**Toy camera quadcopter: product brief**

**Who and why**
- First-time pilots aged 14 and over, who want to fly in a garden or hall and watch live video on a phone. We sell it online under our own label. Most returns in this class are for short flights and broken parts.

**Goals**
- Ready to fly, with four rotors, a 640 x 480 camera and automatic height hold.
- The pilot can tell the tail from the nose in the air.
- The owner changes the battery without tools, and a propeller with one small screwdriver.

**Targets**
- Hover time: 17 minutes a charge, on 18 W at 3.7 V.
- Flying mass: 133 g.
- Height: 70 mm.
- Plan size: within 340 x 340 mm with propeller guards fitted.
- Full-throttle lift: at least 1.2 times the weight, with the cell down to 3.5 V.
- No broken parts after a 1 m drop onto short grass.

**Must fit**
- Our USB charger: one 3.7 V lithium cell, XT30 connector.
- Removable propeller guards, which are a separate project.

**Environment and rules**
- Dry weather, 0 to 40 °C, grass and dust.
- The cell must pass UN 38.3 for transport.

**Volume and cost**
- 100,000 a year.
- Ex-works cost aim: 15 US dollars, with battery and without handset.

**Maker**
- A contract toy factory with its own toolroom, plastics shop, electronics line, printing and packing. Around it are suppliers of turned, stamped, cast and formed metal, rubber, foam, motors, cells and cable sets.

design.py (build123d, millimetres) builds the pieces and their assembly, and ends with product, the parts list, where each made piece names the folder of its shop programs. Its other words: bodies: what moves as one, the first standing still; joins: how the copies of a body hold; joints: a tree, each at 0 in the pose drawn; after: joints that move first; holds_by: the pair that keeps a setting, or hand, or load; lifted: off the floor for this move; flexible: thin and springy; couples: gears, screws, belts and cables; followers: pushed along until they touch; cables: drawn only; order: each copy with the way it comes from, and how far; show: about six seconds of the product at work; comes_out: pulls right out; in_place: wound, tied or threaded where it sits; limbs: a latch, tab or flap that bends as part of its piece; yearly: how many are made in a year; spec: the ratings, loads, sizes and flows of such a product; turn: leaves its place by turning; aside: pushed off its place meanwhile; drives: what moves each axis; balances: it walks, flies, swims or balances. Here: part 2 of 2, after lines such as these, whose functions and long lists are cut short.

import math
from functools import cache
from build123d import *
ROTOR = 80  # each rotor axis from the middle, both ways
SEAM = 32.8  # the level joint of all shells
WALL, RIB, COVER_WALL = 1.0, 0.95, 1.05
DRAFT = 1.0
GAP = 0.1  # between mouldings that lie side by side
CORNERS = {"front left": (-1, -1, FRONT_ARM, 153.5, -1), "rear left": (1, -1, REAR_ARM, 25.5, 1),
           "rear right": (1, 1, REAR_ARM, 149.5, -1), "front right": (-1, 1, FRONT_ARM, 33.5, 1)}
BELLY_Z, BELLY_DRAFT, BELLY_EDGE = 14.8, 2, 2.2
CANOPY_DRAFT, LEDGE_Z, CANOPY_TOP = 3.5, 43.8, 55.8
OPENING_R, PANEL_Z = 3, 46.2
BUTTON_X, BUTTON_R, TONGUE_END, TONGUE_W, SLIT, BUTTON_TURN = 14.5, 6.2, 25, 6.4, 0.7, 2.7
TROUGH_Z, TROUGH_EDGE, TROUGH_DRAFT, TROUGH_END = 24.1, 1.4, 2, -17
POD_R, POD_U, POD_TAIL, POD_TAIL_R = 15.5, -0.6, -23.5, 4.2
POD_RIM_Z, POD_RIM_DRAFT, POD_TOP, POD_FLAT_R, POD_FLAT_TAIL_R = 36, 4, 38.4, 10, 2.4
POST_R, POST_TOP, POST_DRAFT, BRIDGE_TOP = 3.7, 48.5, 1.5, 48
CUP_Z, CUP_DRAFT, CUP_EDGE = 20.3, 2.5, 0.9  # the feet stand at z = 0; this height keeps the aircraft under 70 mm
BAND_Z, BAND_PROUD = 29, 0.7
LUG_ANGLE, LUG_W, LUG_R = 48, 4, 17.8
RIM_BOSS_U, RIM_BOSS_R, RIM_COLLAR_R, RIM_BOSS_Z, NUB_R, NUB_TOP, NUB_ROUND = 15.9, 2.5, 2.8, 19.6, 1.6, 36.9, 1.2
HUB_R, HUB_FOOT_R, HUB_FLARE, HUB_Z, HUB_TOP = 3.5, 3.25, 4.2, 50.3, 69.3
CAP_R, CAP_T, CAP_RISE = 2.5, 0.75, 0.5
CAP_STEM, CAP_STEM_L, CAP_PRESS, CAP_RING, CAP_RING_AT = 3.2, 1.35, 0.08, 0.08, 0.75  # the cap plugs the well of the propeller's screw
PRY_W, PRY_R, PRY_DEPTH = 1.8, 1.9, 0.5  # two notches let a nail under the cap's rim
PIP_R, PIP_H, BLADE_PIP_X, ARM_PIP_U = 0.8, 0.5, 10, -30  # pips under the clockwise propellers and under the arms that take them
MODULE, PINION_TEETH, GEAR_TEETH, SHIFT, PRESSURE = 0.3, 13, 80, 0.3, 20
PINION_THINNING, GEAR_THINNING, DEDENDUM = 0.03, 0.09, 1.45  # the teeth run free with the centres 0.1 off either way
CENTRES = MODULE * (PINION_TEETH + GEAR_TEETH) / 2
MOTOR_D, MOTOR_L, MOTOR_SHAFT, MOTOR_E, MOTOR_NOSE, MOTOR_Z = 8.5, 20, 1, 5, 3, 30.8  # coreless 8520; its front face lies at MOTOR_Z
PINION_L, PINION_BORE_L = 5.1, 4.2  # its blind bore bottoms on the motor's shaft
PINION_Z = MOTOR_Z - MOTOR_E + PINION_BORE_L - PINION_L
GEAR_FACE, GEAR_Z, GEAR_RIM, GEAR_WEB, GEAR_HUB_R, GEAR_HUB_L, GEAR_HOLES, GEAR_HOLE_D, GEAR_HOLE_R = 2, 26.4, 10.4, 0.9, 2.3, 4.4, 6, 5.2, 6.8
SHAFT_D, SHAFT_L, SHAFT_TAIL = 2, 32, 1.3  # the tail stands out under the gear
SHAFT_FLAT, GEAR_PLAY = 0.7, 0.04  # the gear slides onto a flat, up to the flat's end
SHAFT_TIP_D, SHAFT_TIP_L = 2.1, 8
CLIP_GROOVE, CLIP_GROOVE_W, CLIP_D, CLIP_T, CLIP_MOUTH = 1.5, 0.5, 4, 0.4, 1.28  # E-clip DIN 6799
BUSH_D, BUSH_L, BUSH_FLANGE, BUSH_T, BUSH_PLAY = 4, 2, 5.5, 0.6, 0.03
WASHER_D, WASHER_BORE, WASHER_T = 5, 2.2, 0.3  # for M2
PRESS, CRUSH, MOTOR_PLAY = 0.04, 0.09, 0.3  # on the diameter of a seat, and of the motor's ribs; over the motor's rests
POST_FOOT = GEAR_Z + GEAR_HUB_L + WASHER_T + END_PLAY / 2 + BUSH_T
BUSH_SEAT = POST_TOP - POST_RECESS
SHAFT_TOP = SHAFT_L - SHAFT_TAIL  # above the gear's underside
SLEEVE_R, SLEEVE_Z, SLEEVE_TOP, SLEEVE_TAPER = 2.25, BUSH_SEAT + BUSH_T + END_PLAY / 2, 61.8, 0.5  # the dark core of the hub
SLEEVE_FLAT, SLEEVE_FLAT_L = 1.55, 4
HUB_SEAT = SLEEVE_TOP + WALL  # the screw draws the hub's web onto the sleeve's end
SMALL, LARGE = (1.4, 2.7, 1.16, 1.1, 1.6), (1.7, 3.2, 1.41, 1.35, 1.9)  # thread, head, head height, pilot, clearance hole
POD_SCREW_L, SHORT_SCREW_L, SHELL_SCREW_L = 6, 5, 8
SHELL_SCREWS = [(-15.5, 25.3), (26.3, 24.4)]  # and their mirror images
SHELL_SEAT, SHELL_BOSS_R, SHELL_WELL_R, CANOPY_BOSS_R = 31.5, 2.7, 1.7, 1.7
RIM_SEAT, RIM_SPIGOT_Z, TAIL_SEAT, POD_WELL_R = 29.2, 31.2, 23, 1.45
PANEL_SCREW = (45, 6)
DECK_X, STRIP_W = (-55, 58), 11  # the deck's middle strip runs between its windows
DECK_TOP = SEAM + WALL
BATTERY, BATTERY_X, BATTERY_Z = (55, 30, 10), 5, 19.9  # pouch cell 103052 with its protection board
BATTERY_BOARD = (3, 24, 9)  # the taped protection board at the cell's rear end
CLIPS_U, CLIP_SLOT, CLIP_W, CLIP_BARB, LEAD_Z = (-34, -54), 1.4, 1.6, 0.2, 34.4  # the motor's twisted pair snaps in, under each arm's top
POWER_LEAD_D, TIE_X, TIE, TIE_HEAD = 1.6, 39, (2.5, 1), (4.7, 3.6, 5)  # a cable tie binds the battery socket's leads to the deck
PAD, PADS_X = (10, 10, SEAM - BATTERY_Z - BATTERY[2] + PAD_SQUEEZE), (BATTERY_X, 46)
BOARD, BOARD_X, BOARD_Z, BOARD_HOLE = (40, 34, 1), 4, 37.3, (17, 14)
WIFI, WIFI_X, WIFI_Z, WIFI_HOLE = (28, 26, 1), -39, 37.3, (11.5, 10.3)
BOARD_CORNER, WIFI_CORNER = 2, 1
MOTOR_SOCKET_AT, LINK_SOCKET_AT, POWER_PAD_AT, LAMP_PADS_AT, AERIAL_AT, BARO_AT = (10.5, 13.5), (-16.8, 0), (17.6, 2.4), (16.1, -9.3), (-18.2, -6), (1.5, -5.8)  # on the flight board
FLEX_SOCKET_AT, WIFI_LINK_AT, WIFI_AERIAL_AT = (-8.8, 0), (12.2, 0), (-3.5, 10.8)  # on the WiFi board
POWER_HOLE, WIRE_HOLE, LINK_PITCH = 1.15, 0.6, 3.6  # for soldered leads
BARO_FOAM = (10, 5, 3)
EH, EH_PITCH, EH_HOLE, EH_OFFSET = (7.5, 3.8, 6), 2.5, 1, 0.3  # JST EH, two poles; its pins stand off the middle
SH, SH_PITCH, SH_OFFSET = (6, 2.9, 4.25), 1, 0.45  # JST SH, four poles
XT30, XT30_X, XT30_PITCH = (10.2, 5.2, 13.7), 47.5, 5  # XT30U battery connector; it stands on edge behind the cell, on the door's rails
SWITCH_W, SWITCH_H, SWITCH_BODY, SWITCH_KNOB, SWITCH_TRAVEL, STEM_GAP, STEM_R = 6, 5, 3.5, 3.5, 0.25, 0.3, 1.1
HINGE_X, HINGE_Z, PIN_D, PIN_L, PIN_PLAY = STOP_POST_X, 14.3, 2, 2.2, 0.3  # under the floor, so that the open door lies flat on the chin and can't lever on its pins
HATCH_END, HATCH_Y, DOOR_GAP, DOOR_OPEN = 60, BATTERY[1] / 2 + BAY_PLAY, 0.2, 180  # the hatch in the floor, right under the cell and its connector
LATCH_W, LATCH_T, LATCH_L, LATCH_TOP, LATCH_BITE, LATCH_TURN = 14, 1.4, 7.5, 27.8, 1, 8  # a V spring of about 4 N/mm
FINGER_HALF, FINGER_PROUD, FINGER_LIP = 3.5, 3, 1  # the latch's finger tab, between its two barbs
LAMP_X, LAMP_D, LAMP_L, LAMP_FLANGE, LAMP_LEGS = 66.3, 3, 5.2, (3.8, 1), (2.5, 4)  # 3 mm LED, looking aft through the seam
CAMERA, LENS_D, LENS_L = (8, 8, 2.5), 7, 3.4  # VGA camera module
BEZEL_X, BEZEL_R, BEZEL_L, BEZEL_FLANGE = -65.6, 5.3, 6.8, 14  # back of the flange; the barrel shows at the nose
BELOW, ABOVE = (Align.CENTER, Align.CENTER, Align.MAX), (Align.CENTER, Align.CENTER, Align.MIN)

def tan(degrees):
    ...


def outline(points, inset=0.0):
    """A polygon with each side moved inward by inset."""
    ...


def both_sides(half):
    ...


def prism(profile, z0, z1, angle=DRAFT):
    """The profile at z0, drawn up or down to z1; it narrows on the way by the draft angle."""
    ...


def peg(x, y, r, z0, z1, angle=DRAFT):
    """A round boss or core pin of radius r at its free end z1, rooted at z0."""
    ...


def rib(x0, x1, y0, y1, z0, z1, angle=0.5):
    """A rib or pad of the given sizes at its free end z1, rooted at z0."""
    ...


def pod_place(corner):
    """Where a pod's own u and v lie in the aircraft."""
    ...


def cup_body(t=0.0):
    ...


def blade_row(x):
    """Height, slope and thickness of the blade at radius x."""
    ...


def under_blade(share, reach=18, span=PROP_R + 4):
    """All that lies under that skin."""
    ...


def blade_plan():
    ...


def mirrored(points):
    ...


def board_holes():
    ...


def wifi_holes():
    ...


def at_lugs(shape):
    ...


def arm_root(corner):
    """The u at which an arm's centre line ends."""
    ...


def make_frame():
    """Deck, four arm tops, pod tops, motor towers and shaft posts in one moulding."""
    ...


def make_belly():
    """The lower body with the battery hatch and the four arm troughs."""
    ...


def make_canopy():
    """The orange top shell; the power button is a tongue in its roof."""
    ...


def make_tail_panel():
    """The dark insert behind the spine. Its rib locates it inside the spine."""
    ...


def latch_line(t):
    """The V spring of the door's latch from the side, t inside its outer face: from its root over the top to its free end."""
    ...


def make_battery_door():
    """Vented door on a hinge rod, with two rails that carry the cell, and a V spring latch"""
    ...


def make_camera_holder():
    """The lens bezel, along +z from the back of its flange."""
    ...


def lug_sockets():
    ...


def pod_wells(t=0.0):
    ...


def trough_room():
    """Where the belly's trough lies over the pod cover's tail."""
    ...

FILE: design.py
@cache
def make_pod_cover():
    """The cup under the gear, with the foot, the guard lugs and two rests for the motor."""
    floor = CUP_Z + COVER_WALL / 2
    with BuildPart() as fittings:
        add(peg(RIM_BOSS_U, 0, RIM_BOSS_R, floor, SEAM, 0.5))
        add(peg(POD_TAIL, 0, POD_TAIL_R, floor, TROUGH_Z, 0))
        add([rib(-CENTRES - 0.2 - COVER_WALL, -CENTRES - 0.2, way * 2.9, way * 12, floor, MOTOR_Z - MOTOR_PLAY) for way in (1, -1)])
        add(cup_body(COVER_WALL / 2), mode=Mode.INTERSECT)
    with BuildPart() as cover:
        add(cup_body())
        with BuildSketch(Plane.XY.offset(SEAM), mode=Mode.PRIVATE) as band:
            with Locations((POD_U, 0)):
                Circle(POD_R + BAND_PROUD)
            add(outline([(POD_U, 0), (POD_U + 20, -20 * tan(LUG_ANGLE)), (POD_U + 20, 20 * tan(LUG_ANGLE))]), mode=Mode.INTERSECT)
        add(prism(band.sketch_local.face(), SEAM, BAND_Z))
        add(at_lugs(rib(POD_R - 1, LUG_R, -LUG_W / 2, LUG_W / 2, SEAM, BAND_Z, DRAFT)))
        add([peg(RIM_BOSS_U, 0, RIM_BOSS_R, SEAM, RIM_BOSS_Z, 0.5), peg(RIM_BOSS_U, 0, RIM_COLLAR_R, SEAM, BAND_Z - 0.3)])
        add(cup_body(COVER_WALL), mode=Mode.SUBTRACT)
        add(fittings.part)
        add([trough_room(), *lug_sockets(), *pod_wells()], mode=Mode.SUBTRACT)
        add(peg(RIM_BOSS_U, 0, SMALL[3] / 2 + RIB + 1.5 * GAP, SEAM, RIM_SPIGOT_Z, 0), mode=Mode.SUBTRACT)
        add([peg(u, 0, SMALL[4] / 2, CUP_Z, SEAM, 0) for u in (RIM_BOSS_U, POD_TAIL)], mode=Mode.SUBTRACT)
    return cover.part


# ---------------------------------------------------------------- rotor
def flatted(d, flat):
    with BuildSketch() as plan:
        Circle(d / 2)
        with Locations((flat, 0)):
            Rectangle(d, d, align=(Align.MIN, Align.CENTER), mode=Mode.SUBTRACT)
    return plan.sketch.face()


def sleeve_body(t=0.0, step=0.0):
    """The sleeve's slight cone, t under its size, with the flat that drives the propeller; the flat starts higher by step."""
    cone = peg(0, 0, SLEEVE_R - t - (SLEEVE_TOP - SLEEVE_Z) * tan(SLEEVE_TAPER), SLEEVE_Z, SLEEVE_TOP, SLEEVE_TAPER)
    return cone.cut(rib(SLEEVE_FLAT, 2 * SLEEVE_R, -2 * SLEEVE_R, 2 * SLEEVE_R, SLEEVE_TOP + 1, SLEEVE_TOP - SLEEVE_FLAT_L + step))


def cap_ring(spare=0.0):
    """Radius and height of the ring on the cap's stem, from below, or with some spare of its groove."""
    r = (CAP_STEM - (CAP_PRESS if spare else 0)) / 2
    return [(r, -CAP_RING_AT - 0.3 - spare), (CAP_STEM / 2 + CAP_RING + spare / 4, -CAP_RING_AT), (r, 0.25 + spare - CAP_RING_AT)]


@cache
def make_propeller_ccw():
    with BuildPart() as hub:
        with BuildSketch(Plane.XZ):
            with BuildLine():
                Polyline((HUB_FLARE, HUB_TOP - 2.6), (HUB_FLARE, HUB_TOP + 1), (0, HUB_TOP + 1), (0, HUB_Z), (HUB_FOOT_R, HUB_Z), (HUB_R, HUB_TOP - 5))
                RadiusArc((HUB_R, HUB_TOP - 5), (HUB_FLARE, HUB_TOP - 2.6), 4.5)
            make_face()
        revolve(axis=Axis.Z)
        add(under_blade(0), mode=Mode.INTERSECT)
    with BuildPart() as propeller:
        add(prism(blade_plan(), HUB_Z, HUB_TOP + 4, 0))
        add(under_blade(0.5), mode=Mode.INTERSECT)
        add(under_blade(-0.5, 19), mode=Mode.SUBTRACT)
        add(hub.part)
        add(peg(0, 0, HUB_R - 0.1, HUB_TOP - 2, HUB_TOP, 5))
        add(sleeve_body(PRESS / 2, 2 * GAP), mode=Mode.SUBTRACT)
        add([peg(0, 0, SLEEVE_R - 0.5, HUB_Z, HUB_Z + 0.75, 45), peg(0, 0, SMALL[4] / 2, HUB_Z, HUB_SEAT, 0), peg(0, 0, CAP_R + GAP, HUB_TOP + 2, HUB_TOP - CAP_T, 3)], mode=Mode.SUBTRACT)
        add([rib(-PRY_W / 2, PRY_W / 2, way * PRY_R, way * 2 * HUB_R, HUB_TOP + 1, HUB_TOP - CAP_T - PRY_DEPTH, 3) for way in (1, -1)], mode=Mode.SUBTRACT)
        well, floor = (CAP_STEM - CAP_PRESS) / 2, HUB_SEAT - HUB_TOP + CAP_T
        with BuildSketch(Plane((0, 0, HUB_TOP - CAP_T), x_dir=(1, 0, 0), z_dir=(0, -1, 0))):
            add(outline([(0, floor), (well, floor), *cap_ring(2 * GAP), (well, 0), (0, 0)]))
        revolve(axis=Axis.Z, mode=Mode.SUBTRACT)
    return propeller.part


def make_propeller_cw():
    with BuildPart() as propeller:
        add(make_propeller_ccw())
        mirror(about=Plane.XZ, mode=Mode.REPLACE)
        z, _, thick = blade_row(BLADE_PIP_X)
        add([peg(x, 0, PIP_R, z + 0.1, z - thick / 2 - PIP_H, 5) for x in (BLADE_PIP_X, -BLADE_PIP_X)])
    return propeller.part


def make_cap():
    r = CAP_STEM / 2
    with BuildPart() as cap:
        with BuildSketch(Plane.XZ):
            add(outline([(0, -CAP_STEM_L), (r - 0.2, -CAP_STEM_L), *cap_ring(), (r, 0), (CAP_R, 0), (CAP_R - 0.05, CAP_T), (0.4, CAP_T + CAP_RISE), (0, CAP_T + CAP_RISE)]))
        revolve(axis=Axis.Z)
    return cap.part


def make_sleeve():
    """Pressed home on the shaft's knurled tip. It fills the propeller's hub: its flat drives it, and its end takes the screw that carries the lift."""
    floor, bore, pilot = GEAR_Z + SHAFT_TOP, (SHAFT_TIP_D - PRESS) / 2, SMALL[3] / 2
    with BuildPart() as sleeve:
        add(sleeve_body())
        chamfer(sleeve.faces().sort_by(Axis.Z)[-1].edges(), 0.3)
        with BuildSketch(Plane.XZ):
            add(outline([(0, SLEEVE_Z), (bore + 0.3, SLEEVE_Z), (bore, SLEEVE_Z + 0.4), (bore, floor), (pilot, floor), (pilot, SLEEVE_TOP), (0, SLEEVE_TOP)]))
        revolve(axis=Axis.Z, mode=Mode.SUBTRACT)
    return sleeve.part


def gear_plan(teeth, shift, thinning):
    """An involute spur gear with a tooth on -x."""
    pitch, alpha = MODULE * teeth / 2, math.radians(PRESSURE)
    base, tip, root = pitch * math.cos(alpha), pitch + MODULE * (1 + shift), pitch - MODULE * (DEDENDUM - shift)
    half = (MODULE * (math.pi / 2 + 2 * shift * math.tan(alpha)) - thinning) / (2 * pitch) + math.tan(alpha) - alpha

    def flank(r, k, side):
        roll = math.acos(min(base / r, 1))
        angle = math.pi + 2 * math.pi * k / teeth + side * (half - math.tan(roll) + roll)
        return r * math.cos(angle), r * math.sin(angle)

    start, edges = max(base, root), []
    for k in range(teeth):
        for side in (-1, 1):
            edges.append(Edge.make_three_point_arc(*(flank(r, k, side) for r in (start, (start + tip) / 2, tip))))
            if root < base:
                edges.append(Edge.make_line(flank(root, k, side), flank(base, k, side)))
        edges += [Edge.make_line(flank(tip, k, -1), flank(tip, k, 1)), Edge.make_line(flank(root, k, 1), flank(root, k + 1, -1))]
    return Face(Wire(edges))


def make_main_gear():
    with BuildPart() as gear:
        extrude(gear_plan(GEAR_TEETH, -SHIFT, GEAR_THINNING), GEAR_FACE, dir=(0, 0, 1))
        web = (GEAR_FACE - GEAR_WEB) / 2
        add([peg(0, 0, GEAR_RIM, 0, web, 5), peg(0, 0, GEAR_RIM, GEAR_FACE, GEAR_FACE - web, 5)], mode=Mode.SUBTRACT)
        with PolarLocations(GEAR_HOLE_R, GEAR_HOLES):
            Hole(GEAR_HOLE_D / 2)
        add([peg(0, 0, GEAR_HUB_R, GEAR_FACE / 2, z) for z in (0, GEAR_HUB_L)])
        add(prism(flatted(SHAFT_D + GEAR_PLAY, SHAFT_FLAT + GEAR_PLAY / 2), 0, GEAR_HUB_L, 0), mode=Mode.SUBTRACT)
        chamfer(gear.faces().sort_by(Axis.Z)[-1].inner_wires()[0].edges().filter_by(GeomType.CIRCLE), 0.3)  # the flat's end stays square, as a stop
    return gear.part


def make_pinion():
    with BuildPart() as pinion:
        extrude(gear_plan(PINION_TEETH, SHIFT, PINION_THINNING), PINION_L, dir=(0, 0, 1))
        add([peg(0, 0, (MOTOR_SHAFT - PRESS) / 2, PINION_L - PINION_BORE_L, PINION_L, 0), peg(0, 0, MOTOR_SHAFT / 2 - 0.1, PINION_L, PINION_L - 0.3, 45)], mode=Mode.SUBTRACT)
    return pinion.part


def shaft_profile(journal=SHAFT_D):
    """Radius and height along the rotor shaft; the gear's underside lies at z = 0."""
    tip, r = SHAFT_TIP_D / 2, journal / 2
    step = [(r, SHAFT_TOP - SHAFT_TIP_L), (tip, SHAFT_TOP - SHAFT_TIP_L)] if r < tip else []
    return [(0, -SHAFT_TAIL), (SHAFT_D / 2 - 0.3, -SHAFT_TAIL), (r, r - SHAFT_D / 2 + 0.3 - SHAFT_TAIL), *step, (tip, SHAFT_TOP - 0.3), (tip - 0.2, SHAFT_TOP), (0, SHAFT_TOP)]


def make_rotor_shaft():
    with BuildPart() as shaft:
        with BuildSketch(Plane.XZ):
            add(outline(shaft_profile()))
            with Locations((CLIP_GROOVE / 2, 0)):
                Rectangle(SHAFT_D, CLIP_GROOVE_W, align=(Align.MIN, Align.MAX), mode=Mode.SUBTRACT)
        revolve(axis=Axis.Z)
        add(rib(SHAFT_FLAT, SHAFT_D, -SHAFT_D, SHAFT_D, -SHAFT_TAIL, GEAR_HUB_L, 0), mode=Mode.SUBTRACT)
    return shaft.part


# ---------------------------------------------------------------- boards and foams
def motor_sockets():
    """Each corner's socket on the flight board."""
    return {corner: (sx * MOTOR_SOCKET_AT[0], sy * MOTOR_SOCKET_AT[1]) for corner, (sx, sy, *_) in CORNERS.items()}


def make_flight_board():
    with BuildPart() as board:
        with BuildSketch():
            RectangleRounded(BOARD[0], BOARD[1], BOARD_CORNER)
            with Locations(*board_holes()):
                Circle(SMALL[4] / 2, mode=Mode.SUBTRACT)
            with Locations(*motor_sockets().values()):
                with GridLocations(EH_PITCH, 0, 2, 1):
                    Circle(EH_HOLE / 2, mode=Mode.SUBTRACT)
            with Locations(*mirrored([POWER_PAD_AT])):
                Circle(POWER_HOLE / 2, mode=Mode.SUBTRACT)
            with Locations(AERIAL_AT, *(Pos(LAMP_PADS_AT) * hole for hole in GridLocations(LINK_PITCH, 0, 2, 1).local_locations)):
                Circle(WIRE_HOLE / 2, mode=Mode.SUBTRACT)
        extrude(amount=BOARD[2])
    return board.part


def make_wifi_board():
    with BuildPart() as board:
        with BuildSketch():
            RectangleRounded(WIFI[0], WIFI[1], WIFI_CORNER)
            with Locations(*wifi_holes()):
                Circle(SMALL[4] / 2, mode=Mode.SUBTRACT)
            with Locations(WIFI_AERIAL_AT, *(Pos(WIFI_LINK_AT) * hole for hole in GridLocations(0, LINK_PITCH, 1, 4).local_locations)):
                Circle(WIRE_HOLE / 2, mode=Mode.SUBTRACT)
        extrude(amount=WIFI[2])
    return board.part


def foam(size):
    with BuildPart() as pad:
        with BuildSketch():
            RectangleRounded(size[0], size[1], 1)
        extrude(amount=size[2])
    return pad.part


def make_battery_pad():
    return foam(PAD)


def make_barometer_foam():
    return foam(BARO_FOAM)


# ---------------------------------------------------------------- bought parts
def make_motor_can():
    with BuildPart() as can:
        Cylinder(MOTOR_D / 2, MOTOR_L, align=BELOW)
        fillet(can.edges().group_by(Axis.Z)[-1], 0.4)
        Cylinder(MOTOR_NOSE / 2, 0.5, align=ABOVE)
        with Locations((0, 0, -MOTOR_L)):
            Cylinder(MOTOR_D / 2 - 0.5, 0.8, mode=Mode.SUBTRACT)  # the rear cap lies inside the rim
        with Locations((0, 0, 0.5)):
            Cylinder(MOTOR_SHAFT / 2 + 0.03, MOTOR_L - 2.4, align=BELOW, mode=Mode.SUBTRACT)
    return can.part


def make_motor_shaft():
    with BuildPart() as shaft:
        with Locations((0, 0, MOTOR_E)):
            Cylinder(MOTOR_SHAFT / 2, MOTOR_E + MOTOR_L - 3, align=BELOW)
        chamfer(shaft.edges().group_by(Axis.Z)[-1], 0.1)
    return shaft.part


def make_bush():
    with BuildPart() as bush:
        Cylinder(BUSH_D / 2, BUSH_L, align=BELOW)
        Cylinder(BUSH_FLANGE / 2, BUSH_T, align=ABOVE)
        Hole((SHAFT_D + BUSH_PLAY) / 2)
        rims = bush.edges().filter_by(GeomType.CIRCLE).group_by(Axis.Z)
        chamfer(rims[0] + rims[-1], 0.15)
    return bush.part


def make_thrust_washer():
    with BuildPart() as washer:
        Cylinder(WASHER_D / 2, WASHER_T, align=ABOVE)
        Hole(WASHER_BORE / 2)
    return washer.part


def make_e_clip():
    with BuildPart() as clip:
        with BuildSketch():
            Circle(CLIP_D / 2)
            Circle(CLIP_GROOVE / 2, mode=Mode.SUBTRACT)
            Rectangle(CLIP_D, CLIP_MOUTH, align=(Align.MIN, Align.CENTER), mode=Mode.SUBTRACT)
        extrude(amount=CLIP_T)
    return clip.part


def make_status_lamp():
    with BuildPart() as lamp:
        Cylinder(LAMP_D / 2, LAMP_L - LAMP_D / 2, align=ABOVE)
        with Locations((0, 0, LAMP_L - LAMP_D / 2)):
            Sphere(LAMP_D / 2, arc_size1=0, align=ABOVE)
        Cylinder(LAMP_FLANGE[0] / 2, LAMP_FLANGE[1], align=ABOVE)
        with GridLocations(LAMP_LEGS[0], 0, 2, 1):
            Box(0.5, 0.5, LAMP_LEGS[1], align=BELOW)
    return lamp.part


def make_cable_tie():
    """Drawn tight round the deck's middle strip and the two leads on it, with its tail cut off."""
    width, t = TIE
    loop = [(y, z) for z, y in both_sides([(SEAM, STRIP_W / 2), (DECK_TOP, STRIP_W / 2), (DECK_TOP + POWER_LEAD_D, POWER_LEAD_D)])]
    with BuildPart() as tie:
        with BuildSketch(Plane.YZ):
            add(outline(loop, -t))
            add(outline(loop), mode=Mode.SUBTRACT)
        extrude(amount=width / 2, both=True)
        with Locations((0, (STRIP_W + TIE_HEAD[1]) / 2, SEAM - t)):
            Box(*TIE_HEAD, align=ABOVE)
    return tie.part


def make_screw(size, length):
    """A pan-head tapping screw with a cross recess."""
    d, head, height, *_ = size
    with BuildPart() as screw:
        with BuildSketch(Plane.XZ):
            add(outline([(0, -length), (0.1 * d, -length), (d / 2, 0.8 * d - length), (d / 2, 0), (head / 2, 0), (head / 2, 0.55 * height), (0.35 * head, height), (0, height)]))
        revolve(axis=Axis.Z)
        with BuildSketch(Plane.XY.offset(height)):
            Rectangle(0.55 * head, 0.25 * d)
            Rectangle(0.25 * d, 0.55 * head)
        extrude(amount=-0.6 * height, mode=Mode.SUBTRACT)
    return screw.part


def make_battery():
    """The pouch, with its protection board under tape at +x."""
    length, width, thick = BATTERY
    with BuildPart() as battery:
        with Locations((-BATTERY_BOARD[0] / 2, 0)):
            Box(length - BATTERY_BOARD[0], width, thick, align=ABOVE)
        fillet(battery.edges().filter_by(Axis.X), 2.5)
        fillet(battery.faces().sort_by(Axis.X)[0].edges(), 2)
        with Locations(((length - BATTERY_BOARD[0]) / 2, 0)):
            Box(*BATTERY_BOARD, align=ABOVE)
    return battery.part


def keyed_plan(size, inset):
    """A connector's outline with its polarising key."""
    x, y = size[0] / 2 - inset, size[1] / 2 - inset
    return outline([(-x, -y), (x, -y), (x, y - 0.7), (x - 0.7, y), (0.7 - x, y), (-x, y - 0.7)])


def make_socket(size, floor, pins=0):
    with BuildPart() as socket:
        Box(*size, align=ABOVE)
        add(prism(keyed_plan(size, 0.5), floor, size[2], 0), mode=Mode.SUBTRACT)
        if pins:
            with Locations((0, EH_OFFSET)):
                with GridLocations(EH_PITCH, 0, pins, 1):
                    Box(0.64, 0.64, 3.2, align=BELOW)
    return socket.part


def make_plug(size, floor, grip):
    with BuildPart() as plug:
        add(prism(keyed_plan(size, 0.49), floor, size[2], 0))
        chamfer(plug.faces().sort_by(Axis.Z)[0].edges(), 0.3)
        with Locations((0, 0, size[2])):
            Box(size[0], size[1], grip, align=ABOVE)
    return plug.part


def make_switch_body():
    with BuildPart() as body:
        Box(SWITCH_W, SWITCH_W, SWITCH_BODY, align=ABOVE)
        with GridLocations(0, 4.5, 1, 2):
            Box(SWITCH_W + 3, 0.7, 0.3, align=ABOVE)
        with Locations((0, 0, SWITCH_BODY)):
            Cylinder(SWITCH_KNOB / 2 + 0.1, 0.8 + SWITCH_TRAVEL, align=BELOW, mode=Mode.SUBTRACT)
    return body.part


def make_switch_knob():
    with BuildPart() as knob:
        with Locations((0, 0, SWITCH_H)):
            Cylinder(SWITCH_KNOB / 2, SWITCH_H - SWITCH_BODY + 0.8, align=BELOW)
        chamfer(knob.faces().sort_by(Axis.Z)[-1].edges(), 0.15)
    return knob.part


def make_camera():
    with BuildPart() as camera:
        Box(*CAMERA, align=BELOW)
        with BuildSketch(Plane.XZ):
            add(outline([(0, 0), (LENS_D / 2, 0), (LENS_D / 2, LENS_L), (2, LENS_L + 0.6), (2, BEZEL_L - 0.8), (1.2, BEZEL_L - 0.8), (0.8, BEZEL_L - 1.2), (0, BEZEL_L - 1.1)]))
        revolve(axis=Axis.Z)
    return camera.part


# ---------------------------------------------------------------- places
BOARD_TOP, WIFI_TOP = BOARD_Z + BOARD[2], WIFI_Z + WIFI[2]
SOCKET_Z = BATTERY_Z + XT30[0] / 2
EH_FLOOR, EH_GRIP, SH_FLOOR, SH_GRIP, XT30_FLOOR, XT30_GRIP = 1.6, 2.1, 1.2, 2.05, 7.7, 6.4  # mated, they are 8.1, 6.3 and 20.1 long
XT30_REACH = (XT30[2] + XT30_GRIP) / 2
UPSIDE_DOWN = Rot(180, 0, 0)
BEZEL_PLACE = Location((BEZEL_X, 0, SEAM), (0, -90, 0))
XT30_PLACE = Plane((XT30_X, -XT30_REACH, SOCKET_Z), x_dir=(0, 0, 1), z_dir=(0, 1, 0)).location
LAMP_PLACE = Plane((LAMP_X, 0, SEAM), x_dir=(0, 1, 0), z_dir=(1, 0, 0)).location
LINK_PLACE = Location((BOARD_X + LINK_SOCKET_AT[0], LINK_SOCKET_AT[1], BOARD_TOP), (0, 0, 90)) * Pos(0, SH_OFFSET)
PODS = [pod_place(corner) for corner in CORNERS]
ROTORS = [Location((sx * ROTOR, sy * ROTOR, 0), (0, 0, blade)) for sx, sy, _, blade, _ in CORNERS.values()]
SENSES = [sense for *_, sense in CORNERS.values()]
MOTORS = [pod * Pos(-CENTRES, 0, MOTOR_Z) * UPSIDE_DOWN for pod in PODS]
SOCKETS = [Location((BOARD_X + x, y, BOARD_TOP), (0, 0, 180 if x > 0 else 0)) * Pos(0, -EH_OFFSET) for x, y in motor_sockets().values()]

if __name__ == "__main__":
    pod_cover, sleeve, cap, gear, pinion, shaft = make_pod_cover(), make_sleeve(), make_cap(), make_main_gear(), make_pinion(), make_rotor_shaft()
    propeller_cw, propeller_ccw = make_propeller_cw(), make_propeller_ccw()
    can, motor_shaft, bush, washer, e_clip, pad = make_motor_can(), make_motor_shaft(), make_bush(), make_thrust_washer(), make_e_clip(), make_battery_pad()
    pod_screw, short_screw, shell_screw = make_screw(SMALL, POD_SCREW_L), make_screw(SMALL, SHORT_SCREW_L), make_screw(LARGE, SHELL_SCREW_L)
    motor_socket, motor_plug = make_socket(EH, EH_FLOOR, 2), make_plug(EH, EH_FLOOR, EH_GRIP)
    assembly = Compound(children=[
        Location() * make_frame(),  # Frame-1
        Location() * make_belly(),  # Belly-1
        Location() * make_canopy(),  # Canopy-1
        Location() * make_tail_panel(),  # Tail panel-1
        Location() * make_battery_door(),  # Battery door-1
        BEZEL_PLACE * make_camera_holder(),  # Camera holder-1
        *[pod * pod_cover for pod in PODS],  # Pod cover
        *[rotor * propeller_cw for rotor, sense in zip(ROTORS, SENSES) if sense < 0],  # Clockwise propeller
        *[rotor * propeller_ccw for rotor, sense in zip(ROTORS, SENSES) if sense > 0],  # Anticlockwise propeller
        *[rotor * Pos(0, 0, HUB_TOP - CAP_T) * cap for rotor in ROTORS],  # Propeller cap
        *[rotor * sleeve for rotor in ROTORS],  # Propeller sleeve
        *[pod * Pos(0, 0, GEAR_Z) * shaft for pod in PODS],  # Rotor shaft
        *[pod * Pos(0, 0, GEAR_Z) * gear for pod in PODS],  # Main gear
        *[pod * Pos(0, 0, GEAR_Z + GEAR_HUB_L) * washer for pod in PODS],  # Thrust washer
        *[pod * Pos(0, 0, GEAR_Z - CLIP_T) * e_clip for pod in PODS],  # E-clip
        *[pod * Pos(0, 0, BUSH_SEAT) * bush for pod in PODS],  # Bush
        *[pod * Pos(0, 0, POST_FOOT) * UPSIDE_DOWN * bush for pod in PODS],  # Bush
        *[motor * can for motor, sense in zip(MOTORS, SENSES) if sense < 0],  # Motor can
        *[motor * motor_shaft for motor, sense in zip(MOTORS, SENSES) if sense < 0],  # Motor shaft
        *[motor * can for motor, sense in zip(MOTORS, SENSES) if sense > 0],  # Reverse motor can
        *[motor * motor_shaft for motor, sense in zip(MOTORS, SENSES) if sense > 0],  # Reverse motor shaft
        *[pod * Pos(-CENTRES, 0, PINION_Z) * pinion for pod in PODS],  # Pinion
        Pos(BOARD_X, 0, BOARD_Z) * make_flight_board(),  # Flight board-1
        Pos(BUTTON_X, 0, BOARD_TOP) * make_switch_body(),  # Power switch-1
        Pos(BUTTON_X, 0, BOARD_TOP) * make_switch_knob(),  # Power switch knob-1
        Pos(BOARD_X + BARO_AT[0], BARO_AT[1], BOARD_TOP) * make_barometer_foam(),  # Barometer foam-1
        *[socket * motor_socket for socket in SOCKETS],  # Motor socket
        *[socket * motor_plug for socket in SOCKETS],  # Motor plug
        LINK_PLACE * make_socket(SH, SH_FLOOR),  # Link socket-1
        LINK_PLACE * make_plug(SH, SH_FLOOR, SH_GRIP),  # Link plug-1
        Pos(WIFI_X, 0, WIFI_Z) * make_wifi_board(),  # WiFi board-1
        BEZEL_PLACE * make_camera(),  # Camera-1
        Pos(BATTERY_X, 0, BATTERY_Z) * make_battery(),  # Battery-1
        *[Pos(x, 0, SEAM - PAD[2]) * pad for x in PADS_X],  # Battery pad
        Pos(TIE_X, 0, 0) * make_cable_tie(),  # Cable tie-1
        LAMP_PLACE * make_status_lamp(),  # Status lamp-1
        XT30_PLACE * make_socket(XT30, XT30_FLOOR),  # Battery socket-1
        XT30_PLACE * make_plug(XT30, XT30_FLOOR, XT30_GRIP),  # Battery plug-1
        *[pod * Pos(RIM_BOSS_U, 0, RIM_SEAT) * UPSIDE_DOWN * pod_screw for pod in PODS],  # Pod screw
        *[pod * Pos(POD_TAIL, 0, TAIL_SEAT) * UPSIDE_DOWN * pod_screw for pod in PODS],  # Pod screw
        *[Pos(x, y, SHELL_SEAT) * UPSIDE_DOWN * shell_screw for x, y in mirrored(SHELL_SCREWS)],  # Shell screw
        *[Pos(BOARD_X + x, y, BOARD_TOP) * short_screw for x, y in board_holes()],  # Short screw
        *[Pos(WIFI_X + x, y, WIFI_TOP) * short_screw for x, y in wifi_holes()],  # Short screw
        *[Pos(x, y, PANEL_Z - WALL) * UPSIDE_DOWN * short_screw for x, y in mirrored([PANEL_SCREW])],  # Short screw
        *[rotor * Pos(0, 0, HUB_SEAT) * short_screw for rotor in ROTORS],  # Propeller screw
    ])


# ---------------------------------------------------------------- product
def copies(name, first=1, last=4):
    return [f"{name}-{k}" for k in range(first, last + 1)]


def point(place, x=0.0, y=0.0, z=0.0):
    return [round(v, 2) for v in (place * Pos(x, y, z)).position]


def heading(place, x, y, z):
    return [round(b - a, 3) for a, b in zip(point(place), point(place, x, y, z))]


def lead(d, finish, *stations, start="body"):
    return {"d": d, "finish": finish, "through": [["body" if k else start, list(at), list(way)] for k, (at, way) in enumerate(stations)]}


def motor_lead(corner, side, finish):
    """From the motor's rear cap down the tower, past the screw boss, through both clips and the arm's root to its plug."""
    pod, (sx, sy, *_) = pod_place(corner), CORNERS[corner]
    v, top, down = side * CLIP_SLOT / 4, MOTOR_Z + MOTOR_L, -CENTRES - MOTOR_D / 2 - 0.42
    round_boss = -sx * sy * 3.4
    in_arm = [((down + 4.4, 3 * v, top - 0.4), UP), ((down + 2.2, v, top + 1.9), (-1, 0, 0)), ((down, v, top - 0.4), DOWN), ((down, v, POD_RIM_Z - 0.5), DOWN),
              ((POD_TAIL, round_boss + v, SEAM - 1), (-1, 0, 0)), *[((u, v, LEAD_Z), (-1, 0, 0)) for u in CLIPS_U]]
    x, y = motor_sockets()[corner]
    x, y, mouth = BOARD_X + x, y + sx * EH_OFFSET, BOARD_TOP + EH[2] + EH_GRIP
    pin = x + sx * side * EH_PITCH / 2  # plus is the outer pin of every socket
    return lead(0.7, finish, *[(point(pod, *at), heading(pod, *way)) for at, way in in_arm], (point(pod, arm_root(corner) + 1.5, v, DECK_TOP + 3), heading(pod, -1, 0, 0.45)),
                ((pin + sx * 9, y, mouth - 0.5), (-sx, 0, 0.9)), ((pin + sx * 2.3, y, mouth + 2.4), (-sx, 0, 0)), ((pin, y, mouth), DOWN))


def battery_leads(side, finish):
    """The battery's lead to its plug, and the socket's lead under the cable tie to the flight board. Both are 22 AWG, and slack enough
    for the mated pair to come right out of the hatch, 25 mm clear of the floor, where each half is held between finger and thumb."""
    bend, tail, pad, z = 5, BATTERY_X + BATTERY[0] / 2, BOARD_X + POWER_PAD_AT[0], SOCKET_Z + side * XT30_PITCH / 2
    tied, deck, loop = side * POWER_LEAD_D / 2, DECK_TOP + POWER_LEAD_D / 2, HATCH_END + 3 - side
    return [lead(POWER_LEAD_D, finish, ((tail, side * 2 - 7, BATTERY_Z + 5), AFT), ((tail + bend, side * 2 - 1, z), (0, 1, 0)), ((tail + bend, XT30_REACH, z), (0, 1, 0)),
                 ((XT30_X - bend, XT30_REACH + bend, z), AFT), ((XT30_X, XT30_REACH, z), (0, -1, 0)), start="battery"),
            lead(POWER_LEAD_D, finish, ((XT30_X, -XT30_REACH, z), (0, -1, 0)), ((XT30_X + bend, -XT30_REACH - bend, z), AFT), ((loop, -XT30_REACH - side, z + 8), (0, 0.5, 1)),
                 ((loop - 7, tied - 2, deck + 4), (-1, 0.4, -0.2)), ((TIE_X + 4, tied, deck), AHEAD), ((TIE_X - 2, tied, deck), AHEAD),
                 ((pad + bend, side * POWER_PAD_AT[1], BOARD_TOP + bend), AHEAD), ((pad, side * POWER_PAD_AT[1], BOARD_TOP), DOWN))]


def lamp_lead(side, finish):
    """From a leg of the lamp, under the tail panel, to the flight board."""
    leg, y, pad_x = LAMP_X - LAMP_LEGS[1], side * LAMP_LEGS[0] / 2, BOARD_X + LAMP_PADS_AT[0] + side * LINK_PITCH / 2
    return lead(0.6, finish, ((leg, y, SEAM), AHEAD), ((leg - 3, y + 2, SEAM + 5), UP), ((leg - 8, y + 2, BOARD_TOP + 3.5), AHEAD),
                ((pad_x + 4, LAMP_PADS_AT[1], BOARD_TOP + 4 - side / 2), AHEAD), ((pad_x, LAMP_PADS_AT[1], BOARD_TOP), DOWN))

def link_lead(place, finish):
    """One of the four leads from the flight board's plug to the WiFi board."""
    x, top, pad_x = LINK_PLACE.position.X, BOARD_TOP + SH[2] + SH_GRIP, WIFI_X + WIFI_LINK_AT[0]
    return lead(0.6, finish, ((x, place * SH_PITCH, top), UP), ((x - 4.5, place * 1.5 * SH_PITCH, top + 4), AHEAD),
                ((pad_x, place * LINK_PITCH, WIFI_TOP + 3), DOWN), ((pad_x, place * LINK_PITCH, WIFI_TOP), DOWN))


UP, DOWN, AHEAD, AFT = (0, 0, 1), (0, 0, -1), (-1, 0, 0), (1, 0, 0)
NAMES = list(CORNERS)
PROPELLERS = [f"{'Clockwise' if sense < 0 else 'Anticlockwise'} propeller-{SENSES[:k + 1].count(sense)}" for k, sense in enumerate(SENSES)]
# A motor's hand is seen from its shaft's end, which is below: a clockwise motor drives a clockwise rotor.
CANS, MOTOR_SHAFTS = ([f"{'Motor' if sense < 0 else 'Reverse motor'} {part}-{SENSES[:k + 1].count(sense)}" for k, sense in enumerate(SENSES)] for part in ("can", "shaft"))
MOTOR, REVERSE_MOTOR = (f"coreless motor 8.5 x 20, knurled shaft 1 x 5, 3.7 V, 55000 rpm, 0.28 ohm, {hand}" for hand in ("clockwise, red lead plus", "anticlockwise, white lead plus"))
SWITCH = "tactile switch 6 x 6 x 5, surface mount, 1.6 N"
BLACK, GREY, ORANGE, RED = "#2c2c2e plastic", "#4e4e50 plastic", "#f2683a plastic", "#ea5018 plastic"
LATCH_ROOT = latch_line(LATCH_T / 2)[2]
BATTERY_OUT = 20  # the cell is clear of the hatch
DOOR_ASIDE = dict.fromkeys(("Battery door-1", "latch"), [0, 0, -50])

product = {
    "name": "Toy camera quadcopter",
    "yearly": 100000,
    "pieces": {
        "Frame": {"folder": "frame", "material": "ABS", "finish": BLACK},
        "Belly": {"folder": "belly", "material": "ABS", "finish": GREY},
        "Canopy": {"folder": "canopy", "material": "ABS", "finish": ORANGE},
        "Tail panel": {"folder": "tail_panel", "material": "ABS", "finish": GREY},
        "Battery door": {"folder": "battery_door", "material": "ABS", "finish": GREY},
        "Camera holder": {"folder": "camera_holder", "material": "ABS", "finish": "#8a8a8c plastic"},
        "Pod cover": {"folder": "pod_cover", "material": "ABS", "finish": GREY},
        "Clockwise propeller": {"folder": "propeller_cw", "material": "PP", "finish": RED},
        "Anticlockwise propeller": {"folder": "propeller_ccw", "material": "PP", "finish": RED},
        "Propeller cap": {"folder": "cap", "material": "PP", "finish": RED},
        "Propeller sleeve": {"folder": "sleeve", "material": "PA6", "finish": BLACK},
        "Rotor shaft": {"folder": "rotor_shaft", "material": "stainless steel 420", "finish": "steel"},
        "Main gear": {"folder": "main_gear", "material": "acetal (POM)", "finish": BLACK},
        "Pinion": {"folder": "pinion", "material": "PA6", "finish": "#e8e0c0 plastic"},
        "Flight board": {"folder": "flight_board", "material": "FR4", "finish": "green"},
        "WiFi board": {"folder": "wifi_board", "material": "FR4", "finish": "green"},
        "Battery pad": {"folder": "battery_pad", "material": "foam", "finish": "black foam"},
        "Barometer foam": {"folder": "barometer_foam", "material": "foam", "finish": "black foam"},
        "Motor can": {"bought": MOTOR, "material": "steel, nickel plated", "finish": "nickel", "grams": 4.8},
        "Motor shaft": {"bought": MOTOR, "material": "stainless steel", "finish": "steel", "grams": 0.18},
        "Reverse motor can": {"bought": REVERSE_MOTOR, "material": "steel, nickel plated", "finish": "nickel", "grams": 4.8},
        "Reverse motor shaft": {"bought": REVERSE_MOTOR, "material": "stainless steel", "finish": "steel", "grams": 0.18},
        "E-clip": {"bought": f"DIN6799 {CLIP_GROOVE}"},
        "Status lamp": {"bought": f"LED {LAMP_D}", "finish": "red plastic"},
        "Cable tie": {"bought": "cable tie 2.5 x 100, nylon, 80 N", "material": "pa66", "finish": "natural white nylon", "grams": 0.15, "flexible": True},  # without its tail
        "Bush": {"bought": "flanged sintered bush 2 x 4 x 2.6, flange 5.5 x 0.6", "material": "sintered bronze, oil-soaked", "finish": "bronze", "grams": 0.2},
        "Thrust washer": {"bought": "nylon washer 2.2 x 5 x 0.3", "material": "PA6", "finish": "white plastic", "grams": 0.005},
        "Battery": {"bought": "lithium polymer pouch cell 103052, 3.7 V, 1600 mAh, 15 C, with 12 A protection board, thermistor and leads", "material": "foil pouch, lithium polymer", "finish": "silver foil", "grams": 32},
        "Battery socket": {"bought": "XT30U connector, pin half, 15 A", "material": "PA6", "finish": "yellow plastic", "grams": 0.7},
        "Battery plug": {"bought": "XT30U connector, socket half, 15 A", "material": "PA6", "finish": "yellow plastic", "grams": 0.8},
        "Motor socket": {"bought": "JST EH header B2B-EH-A, 2 poles, 3 A", "material": "PA6", "finish": "white plastic", "grams": 0.15},
        "Motor plug": {"bought": "JST EH plug EHR-2, 2 poles, 3 A", "material": "PA6", "finish": "white plastic", "grams": 0.1},
        "Link socket": {"bought": "JST SH header BM04B-SRSS-TB, 4 poles, 1 A", "material": "PA6", "finish": "white plastic", "grams": 0.08},
        "Link plug": {"bought": "JST SH plug SHR-04V-S, 4 poles, 1 A", "material": "PA6", "finish": "white plastic", "grams": 0.05},
        "Power switch": {"bought": SWITCH, "material": "PA6", "finish": "black plastic", "grams": 0.25},
        "Power switch knob": {"bought": SWITCH, "material": "pom", "finish": "grey plastic", "grams": 0.034},
        "Camera": {"bought": "camera module 8 x 8 with JPEG encoder, 640 x 480 at 25 frames/s, 2.8 V, with lens and flat cable", "material": "PC", "finish": "black plastic", "grams": 0.5},
        "Pod screw": {"bought": f"TAPPING {SMALL[0]}x{POD_SCREW_L}"},
        "Short screw": {"bought": f"TAPPING {SMALL[0]}x{SHORT_SCREW_L}"},
        "Propeller screw": {"bought": f"TAPPING {SMALL[0]}x{SHORT_SCREW_L}"},  # locked by the thread that it forms in the nylon; the sleeve's flat takes the torque
        "Shell screw": {"bought": f"TAPPING {LARGE[0]}x{SHELL_SCREW_L}"},
    },
    "bodies": {
        "body": ["Frame-1"],
        **{f"{name} rotor": [PROPELLERS[k - 1], *(f"{piece}-{k}" for piece in ("Propeller cap", "Propeller screw", "Propeller sleeve", "Rotor shaft", "Main gear", "Thrust washer", "E-clip"))] for k, name in enumerate(NAMES, 1)},
        **{f"{name} armature": [MOTOR_SHAFTS[k - 1], f"Pinion-{k}"] for k, name in enumerate(NAMES, 1)},
        "door": ["Battery door-1"],
        "battery": ["Battery-1"],
        "switch knob": ["Power switch knob-1"],
    },
    "joins": [
        *[[bush, "Frame-1", "press"] for bush in copies("Bush", 1, 8)],  # their flanges are also shut in, between post and sleeve or washer
        *[join for k in range(1, 5) for join in (
            [CANS[k - 1], "Frame-1", "press"],  # on crush ribs, between the tower's stops and the pod cover's rests
            [f"Pinion-{k}", MOTOR_SHAFTS[k - 1], "press"], [f"Propeller sleeve-{k}", f"Rotor shaft-{k}", "press"],  # on knurls, each to the floor of its bore
            [f"E-clip-{k}", f"Rotor shaft-{k}", "snap"],  # with it off, the gear slides from its flat and frees the motor
            [PROPELLERS[k - 1], f"Propeller sleeve-{k}", "press"],  # only centres it; the flat and the screw carry it
            [f"Propeller cap-{k}", PROPELLERS[k - 1], "snap"],  # a tight plug with a low ring, which carries nothing but its own weight
            [f"Motor socket-{k}", "Flight board-1", "solder"])],
        ["Link socket-1", "Flight board-1", "solder"], ["Power switch-1", "Flight board-1", "solder"],
        # Plugs are held by their sprung contacts and the nibs of their housings, and pull out by hand
        *[[f"Motor plug-{k}", f"Motor socket-{k}", "press"] for k in range(1, 5)], ["Link plug-1", "Link socket-1", "press"], ["Battery plug-1", "Battery socket-1", "press"],
        ["Barometer foam-1", "Flight board-1", "glue"],
        *[[pad, "Frame-1", "glue"] for pad in copies("Battery pad", 1, 2)], ["Camera-1", "Camera holder-1", "glue"], ["Status lamp-1", "Belly-1", "glue"], ["Cable tie-1", "Frame-1", "tie"],
    ],
    "joints": [
        *[{"name": f"{name} rotor", "type": "hinge", "on": "body", "moves": f"{name} rotor", "at": point(pod, z=POST_TOP), "axis": UP} for name, pod in zip(NAMES, PODS)],
        *[{"name": f"{name} motor", "type": "hinge", "on": "body", "moves": f"{name} armature", "at": list(motor.position), "axis": UP} for name, motor in zip(NAMES, MOTORS)],
        {"name": "door", "type": "hinge", "on": "body", "moves": "door", "at": [HINGE_X, 0, HINGE_Z], "axis": [0, 1, 0], "range": [0, DOOR_OPEN], "after": {"latch": LATCH_TURN},
         "holds_by": ["latch", "Belly-1"], "lifted": True},
        {"name": "battery", "type": "slide", "on": "body", "moves": "battery", "at": [BATTERY_X, 0, BATTERY_Z], "axis": DOWN, "range": [0, BATTERY_OUT], "comes_out": True},  # its pad and its weight press it onto the door's rails, so it follows the opening door into the hand
        {"name": "switch", "type": "slide", "on": "body", "moves": "switch knob", "at": [BUTTON_X, 0, BOARD_TOP + SWITCH_H], "axis": DOWN, "range": [0, SWITCH_TRAVEL]},
    ],
    "limbs": [
        {"name": "latch", "of": "Battery door-1", "box": [[LATCH_ROOT[0] - 1.5, -LATCH_W / 2 - 0.5, BELLY_Z - FINGER_PROUD - 1], [HATCH_END + 2, LATCH_W / 2 + 0.5, LATCH_TOP - 2]],
         "at": [LATCH_ROOT[0], 0, LATCH_TOP - 1.5], "axis": [0, 1, 0], "range": [0, LATCH_TURN]},
        {"name": "power button", "of": "Canopy-1", "box": [[BUTTON_X - BUTTON_R + SLIT / 2, SLIT / 2 - BUTTON_R, BOARD_TOP], [TONGUE_END - 0.5, BUTTON_R - SLIT / 2, CANOPY_TOP]],
         "at": [TONGUE_END, 0, 52.8], "axis": [0, -1, 0], "range": [0, BUTTON_TURN]},
    ],
    "followers": [{"joint": "switch", "between": ["Power switch knob-1", "power button"], "toward": -1}, {"joint": "battery", "between": ["Battery-1", "Battery door-1"], "toward": 1}],
    "couples": [{"follows": f"{name} motor", "drive": f"{name} rotor", "ratio": -GEAR_TEETH / PINION_TEETH, "between": [f"Pinion-{k}", f"Main gear-{k}"]} for k, name in enumerate(NAMES, 1)],
    # 0.64 mN m/A through 6.15 : 1 at 90 %. It hovers at 4800 rpm on 1.55 A; the motor bears 1.8 A steadily, and the controller holds it to 2.5 A.
    "drives": [{"joint": f"{name} rotor", "by": [can, shaft], "rated": 0.0058, "peak": 0.008, "speed": 35400, "brake": False} for name, can, shaft in zip(NAMES, CANS, MOTOR_SHAFTS)],
    "balances": True,
    # Rails
    #   VBAT  3.7 V, 4.8 A in hover and 10.4 A at the peak: battery, XT30, flight board J1, 12 A fuse F1. It feeds the motors and, through 1 A fuse F2 and J6, the WiFi board.
    #   2V8   flight board U5, 50 mA: controller U1, radio U2, inertial sensor U3, barometer U4, and the lamp in the tail on two leads.
    #   3V3   WiFi board, step-up converter U5 and regulator U2, 600 mA down to a cell of 2.7 V: its processor and frame memory. The flight controller enables it through J6.
    #   2V8   WiFi board U3, from 3V3, 50 mA: the camera.
    # Motors 1 to 4: low-side MOSFETs Q1 to Q4 with 2 A flyback diodes, 3 A sockets J2 to J5, one twisted pair of 28 AWG leads each.
    #   The controller reads each motor's own shunt, R17 to R20, in every pulse and shortens the pulses to hold 2.5 A.
    #   A motor that takes that at under half width is blocked: after 0.3 s all four are cut.
    # Lamp: it marks the tail, and flashes for binding, a blocked rotor and a low cell, which brings a landing before the supply is cut.
    # WiFi board: four leads from J6 (VBAT, ground, enable, and one wire for commands and the cell's state). Each radio has a wire aerial with a free end. There are no brakes, encoders or fans.
    # Stop: the power switch carries no motor current. It starts 2V8, which the controller holds until the next long press; then the gates are pulled low and all four motors are cut.
    "cables": [
        *[motor_lead(corner, side, finish) for corner, sense in zip(CORNERS, SENSES)
          for side, finish in zip((1, -1), ("red pvc", "blue pvc") if sense < 0 else ("white pvc", "black pvc"))],
        *battery_leads(1, "red silicone"), *battery_leads(-1, "black silicone"), lamp_lead(1, "red pvc"), lamp_lead(-1, "black pvc"),
        *[link_lead(pole - 1.5, f"{colour} pvc") for pole, colour in enumerate(("red", "black", "yellow", "white"))],
        lead(0.3, "orange plastic", ((BEZEL_X + CAMERA[2], 0, SEAM + 2), AFT), ((DECK_X[0] - 1, 0, WIFI_TOP + 0.6), AFT), ((WIFI_X + FLEX_SOCKET_AT[0] - 2, 0, WIFI_TOP + 0.6), AFT)),
        lead(0.7, "white pvc", ((BOARD_X + AERIAL_AT[0], AERIAL_AT[1], BOARD_TOP), UP), ((BOARD_X + AERIAL_AT[0] - 4, AERIAL_AT[1], BOARD_TOP + 6), AHEAD), ((BOARD_X + AERIAL_AT[0] - 26, AERIAL_AT[1], BOARD_TOP + 7), AHEAD)),
        lead(0.7, "black pvc", ((WIFI_X + WIFI_AERIAL_AT[0], WIFI_AERIAL_AT[1], WIFI_TOP), UP), ((WIFI_X + WIFI_AERIAL_AT[0] - 2, WIFI_AERIAL_AT[1] - 4, WIFI_TOP + 5), (-0.4, -1, 0)),
             ((WIFI_X + WIFI_AERIAL_AT[0] - 11, WIFI_AERIAL_AT[1] - 26, WIFI_TOP + 5), (-0.4, -1, 0))),
    ],
    "order": [
        {"put": ["Frame-1"]},
        {"put": copies("Bush"), "from": UP, "travel": 10},
        {"put": copies("Bush", 5, 8), "from": DOWN, "travel": 12},
        *[step for k in range(1, 5) for step in (
            {"group": f"motor {k}", "steps": [{"put": [CANS[k - 1], MOTOR_SHAFTS[k - 1]]}, {"put": [f"Pinion-{k}"], "from": DOWN, "travel": 8}]},  # pressed on by the motor's maker, who backs the shaft up
            {"put": [f"@motor {k}"], "from": DOWN, "travel": 30},
            {"group": f"spindle {k}", "steps": [{"put": [f"Rotor shaft-{k}"]}, {"put": [f"Propeller sleeve-{k}"], "from": UP, "travel": 12}]},
            {"put": [f"@spindle {k}"], "from": UP, "travel": 35})],
        {"put": copies("Thrust washer"), "from": DOWN, "travel": 12},
        {"put": copies("Main gear"), "from": DOWN, "travel": 12},
        *[{"put": [f"E-clip-{k}"], "from": heading(pod, -1, 0, 0), "travel": 5} for k, pod in enumerate(PODS, 1)],
        {"group": "flight board", "steps": [{"put": ["Flight board-1"]}, {"put": ["Power switch-1", "Power switch knob-1"], "from": UP, "travel": 8},
                                            {"put": [*copies("Motor socket"), "Link socket-1", "Barometer foam-1"], "from": UP, "travel": 10}]},
        {"put": ["@flight board"], "from": UP, "travel": 25},
        {"put": ["WiFi board-1"], "from": UP, "travel": 20},
        {"put": copies("Short screw", 1, 6), "from": UP, "travel": 15},
        {"put": [*copies("Motor plug"), "Link plug-1"], "from": UP, "travel": 10},
        {"put": ["Cable tie-1"], "in_place": "tied"},
        {"put": copies("Battery pad", 1, 2), "from": DOWN, "travel": 20},
        # The door's end is tucked under its ledges, and its pins are laid in their cradles.
        {"group": "belly", "steps": [{"put": ["Belly-1"]}, {"put": ["Battery door-1"], "turn": {"at": [HATCH_END - DOOR_GAP, 0, BELLY_Z + WALL], "axis": [0, 1, 0], "angle": 3}, "path": [[-3, 0, 0], [0, 0, 25]]}]},
        {"put": ["@belly"], "from": DOWN, "travel": 25},
        {"put": copies("Pod cover"), "from": DOWN, "travel": 20},
        {"put": copies("Pod screw", 1, 8), "from": DOWN, "travel": 36},
        {"group": "camera", "steps": [{"put": ["Camera holder-1"]}, {"put": ["Camera-1"], "from": AFT, "travel": 10}]},
        {"put": ["@camera"], "from": UP, "travel": 25},
        {"put": ["Status lamp-1"], "from": UP, "travel": 15},
        {"group": "canopy", "steps": [{"put": ["Canopy-1"]}, {"put": ["Tail panel-1"], "from": DOWN, "travel": 20}, {"put": copies("Short screw", 7, 8), "from": DOWN, "travel": 20}]},
        {"put": ["@canopy"], "from": UP, "travel": 30},
        {"put": copies("Shell screw"), "from": DOWN, "travel": 26},
        {"put": PROPELLERS, "from": UP, "travel": 20},
        {"put": copies("Propeller screw"), "from": UP, "travel": 12},
        {"put": copies("Propeller cap"), "from": UP, "travel": 6},
        {"put": ["Battery-1"], "from": DOWN, "travel": BATTERY_OUT, "aside": DOOR_ASIDE},
        {"group": "connector", "steps": [{"put": ["Battery socket-1"]}, {"put": ["Battery plug-1"], "from": [0, 1, 0], "travel": 10}]},  # mated outside, on its leads
        {"put": ["@connector"], "from": DOWN, "travel": 20, "aside": DOOR_ASIDE},
    ],
    "show": [
        {"move": {"power button": BUTTON_TURN}, "seconds": 0.4},
        {"move": {"power button": 0}, "light": True, "seconds": 0.3},
        {"move": {f"{name} rotor": 360 * sense for name, sense in zip(NAMES, SENSES)}, "seconds": 1.5},
        {"move": {f"{name} rotor": 3600 * sense for name, sense in zip(NAMES, SENSES)}, "seconds": 4, "steady": True},
    ],
    "spec": {"grams": 133, "size": [None, None, 70], "volts": 3.7, "watts": 18, "run_hours": 0.28,
             "loads": [{"on": propeller, "newtons": 0.6, "way": UP, "at": point(rotor, z=HUB_TOP)} for propeller, rotor in zip(PROPELLERS, ROTORS)]},
}
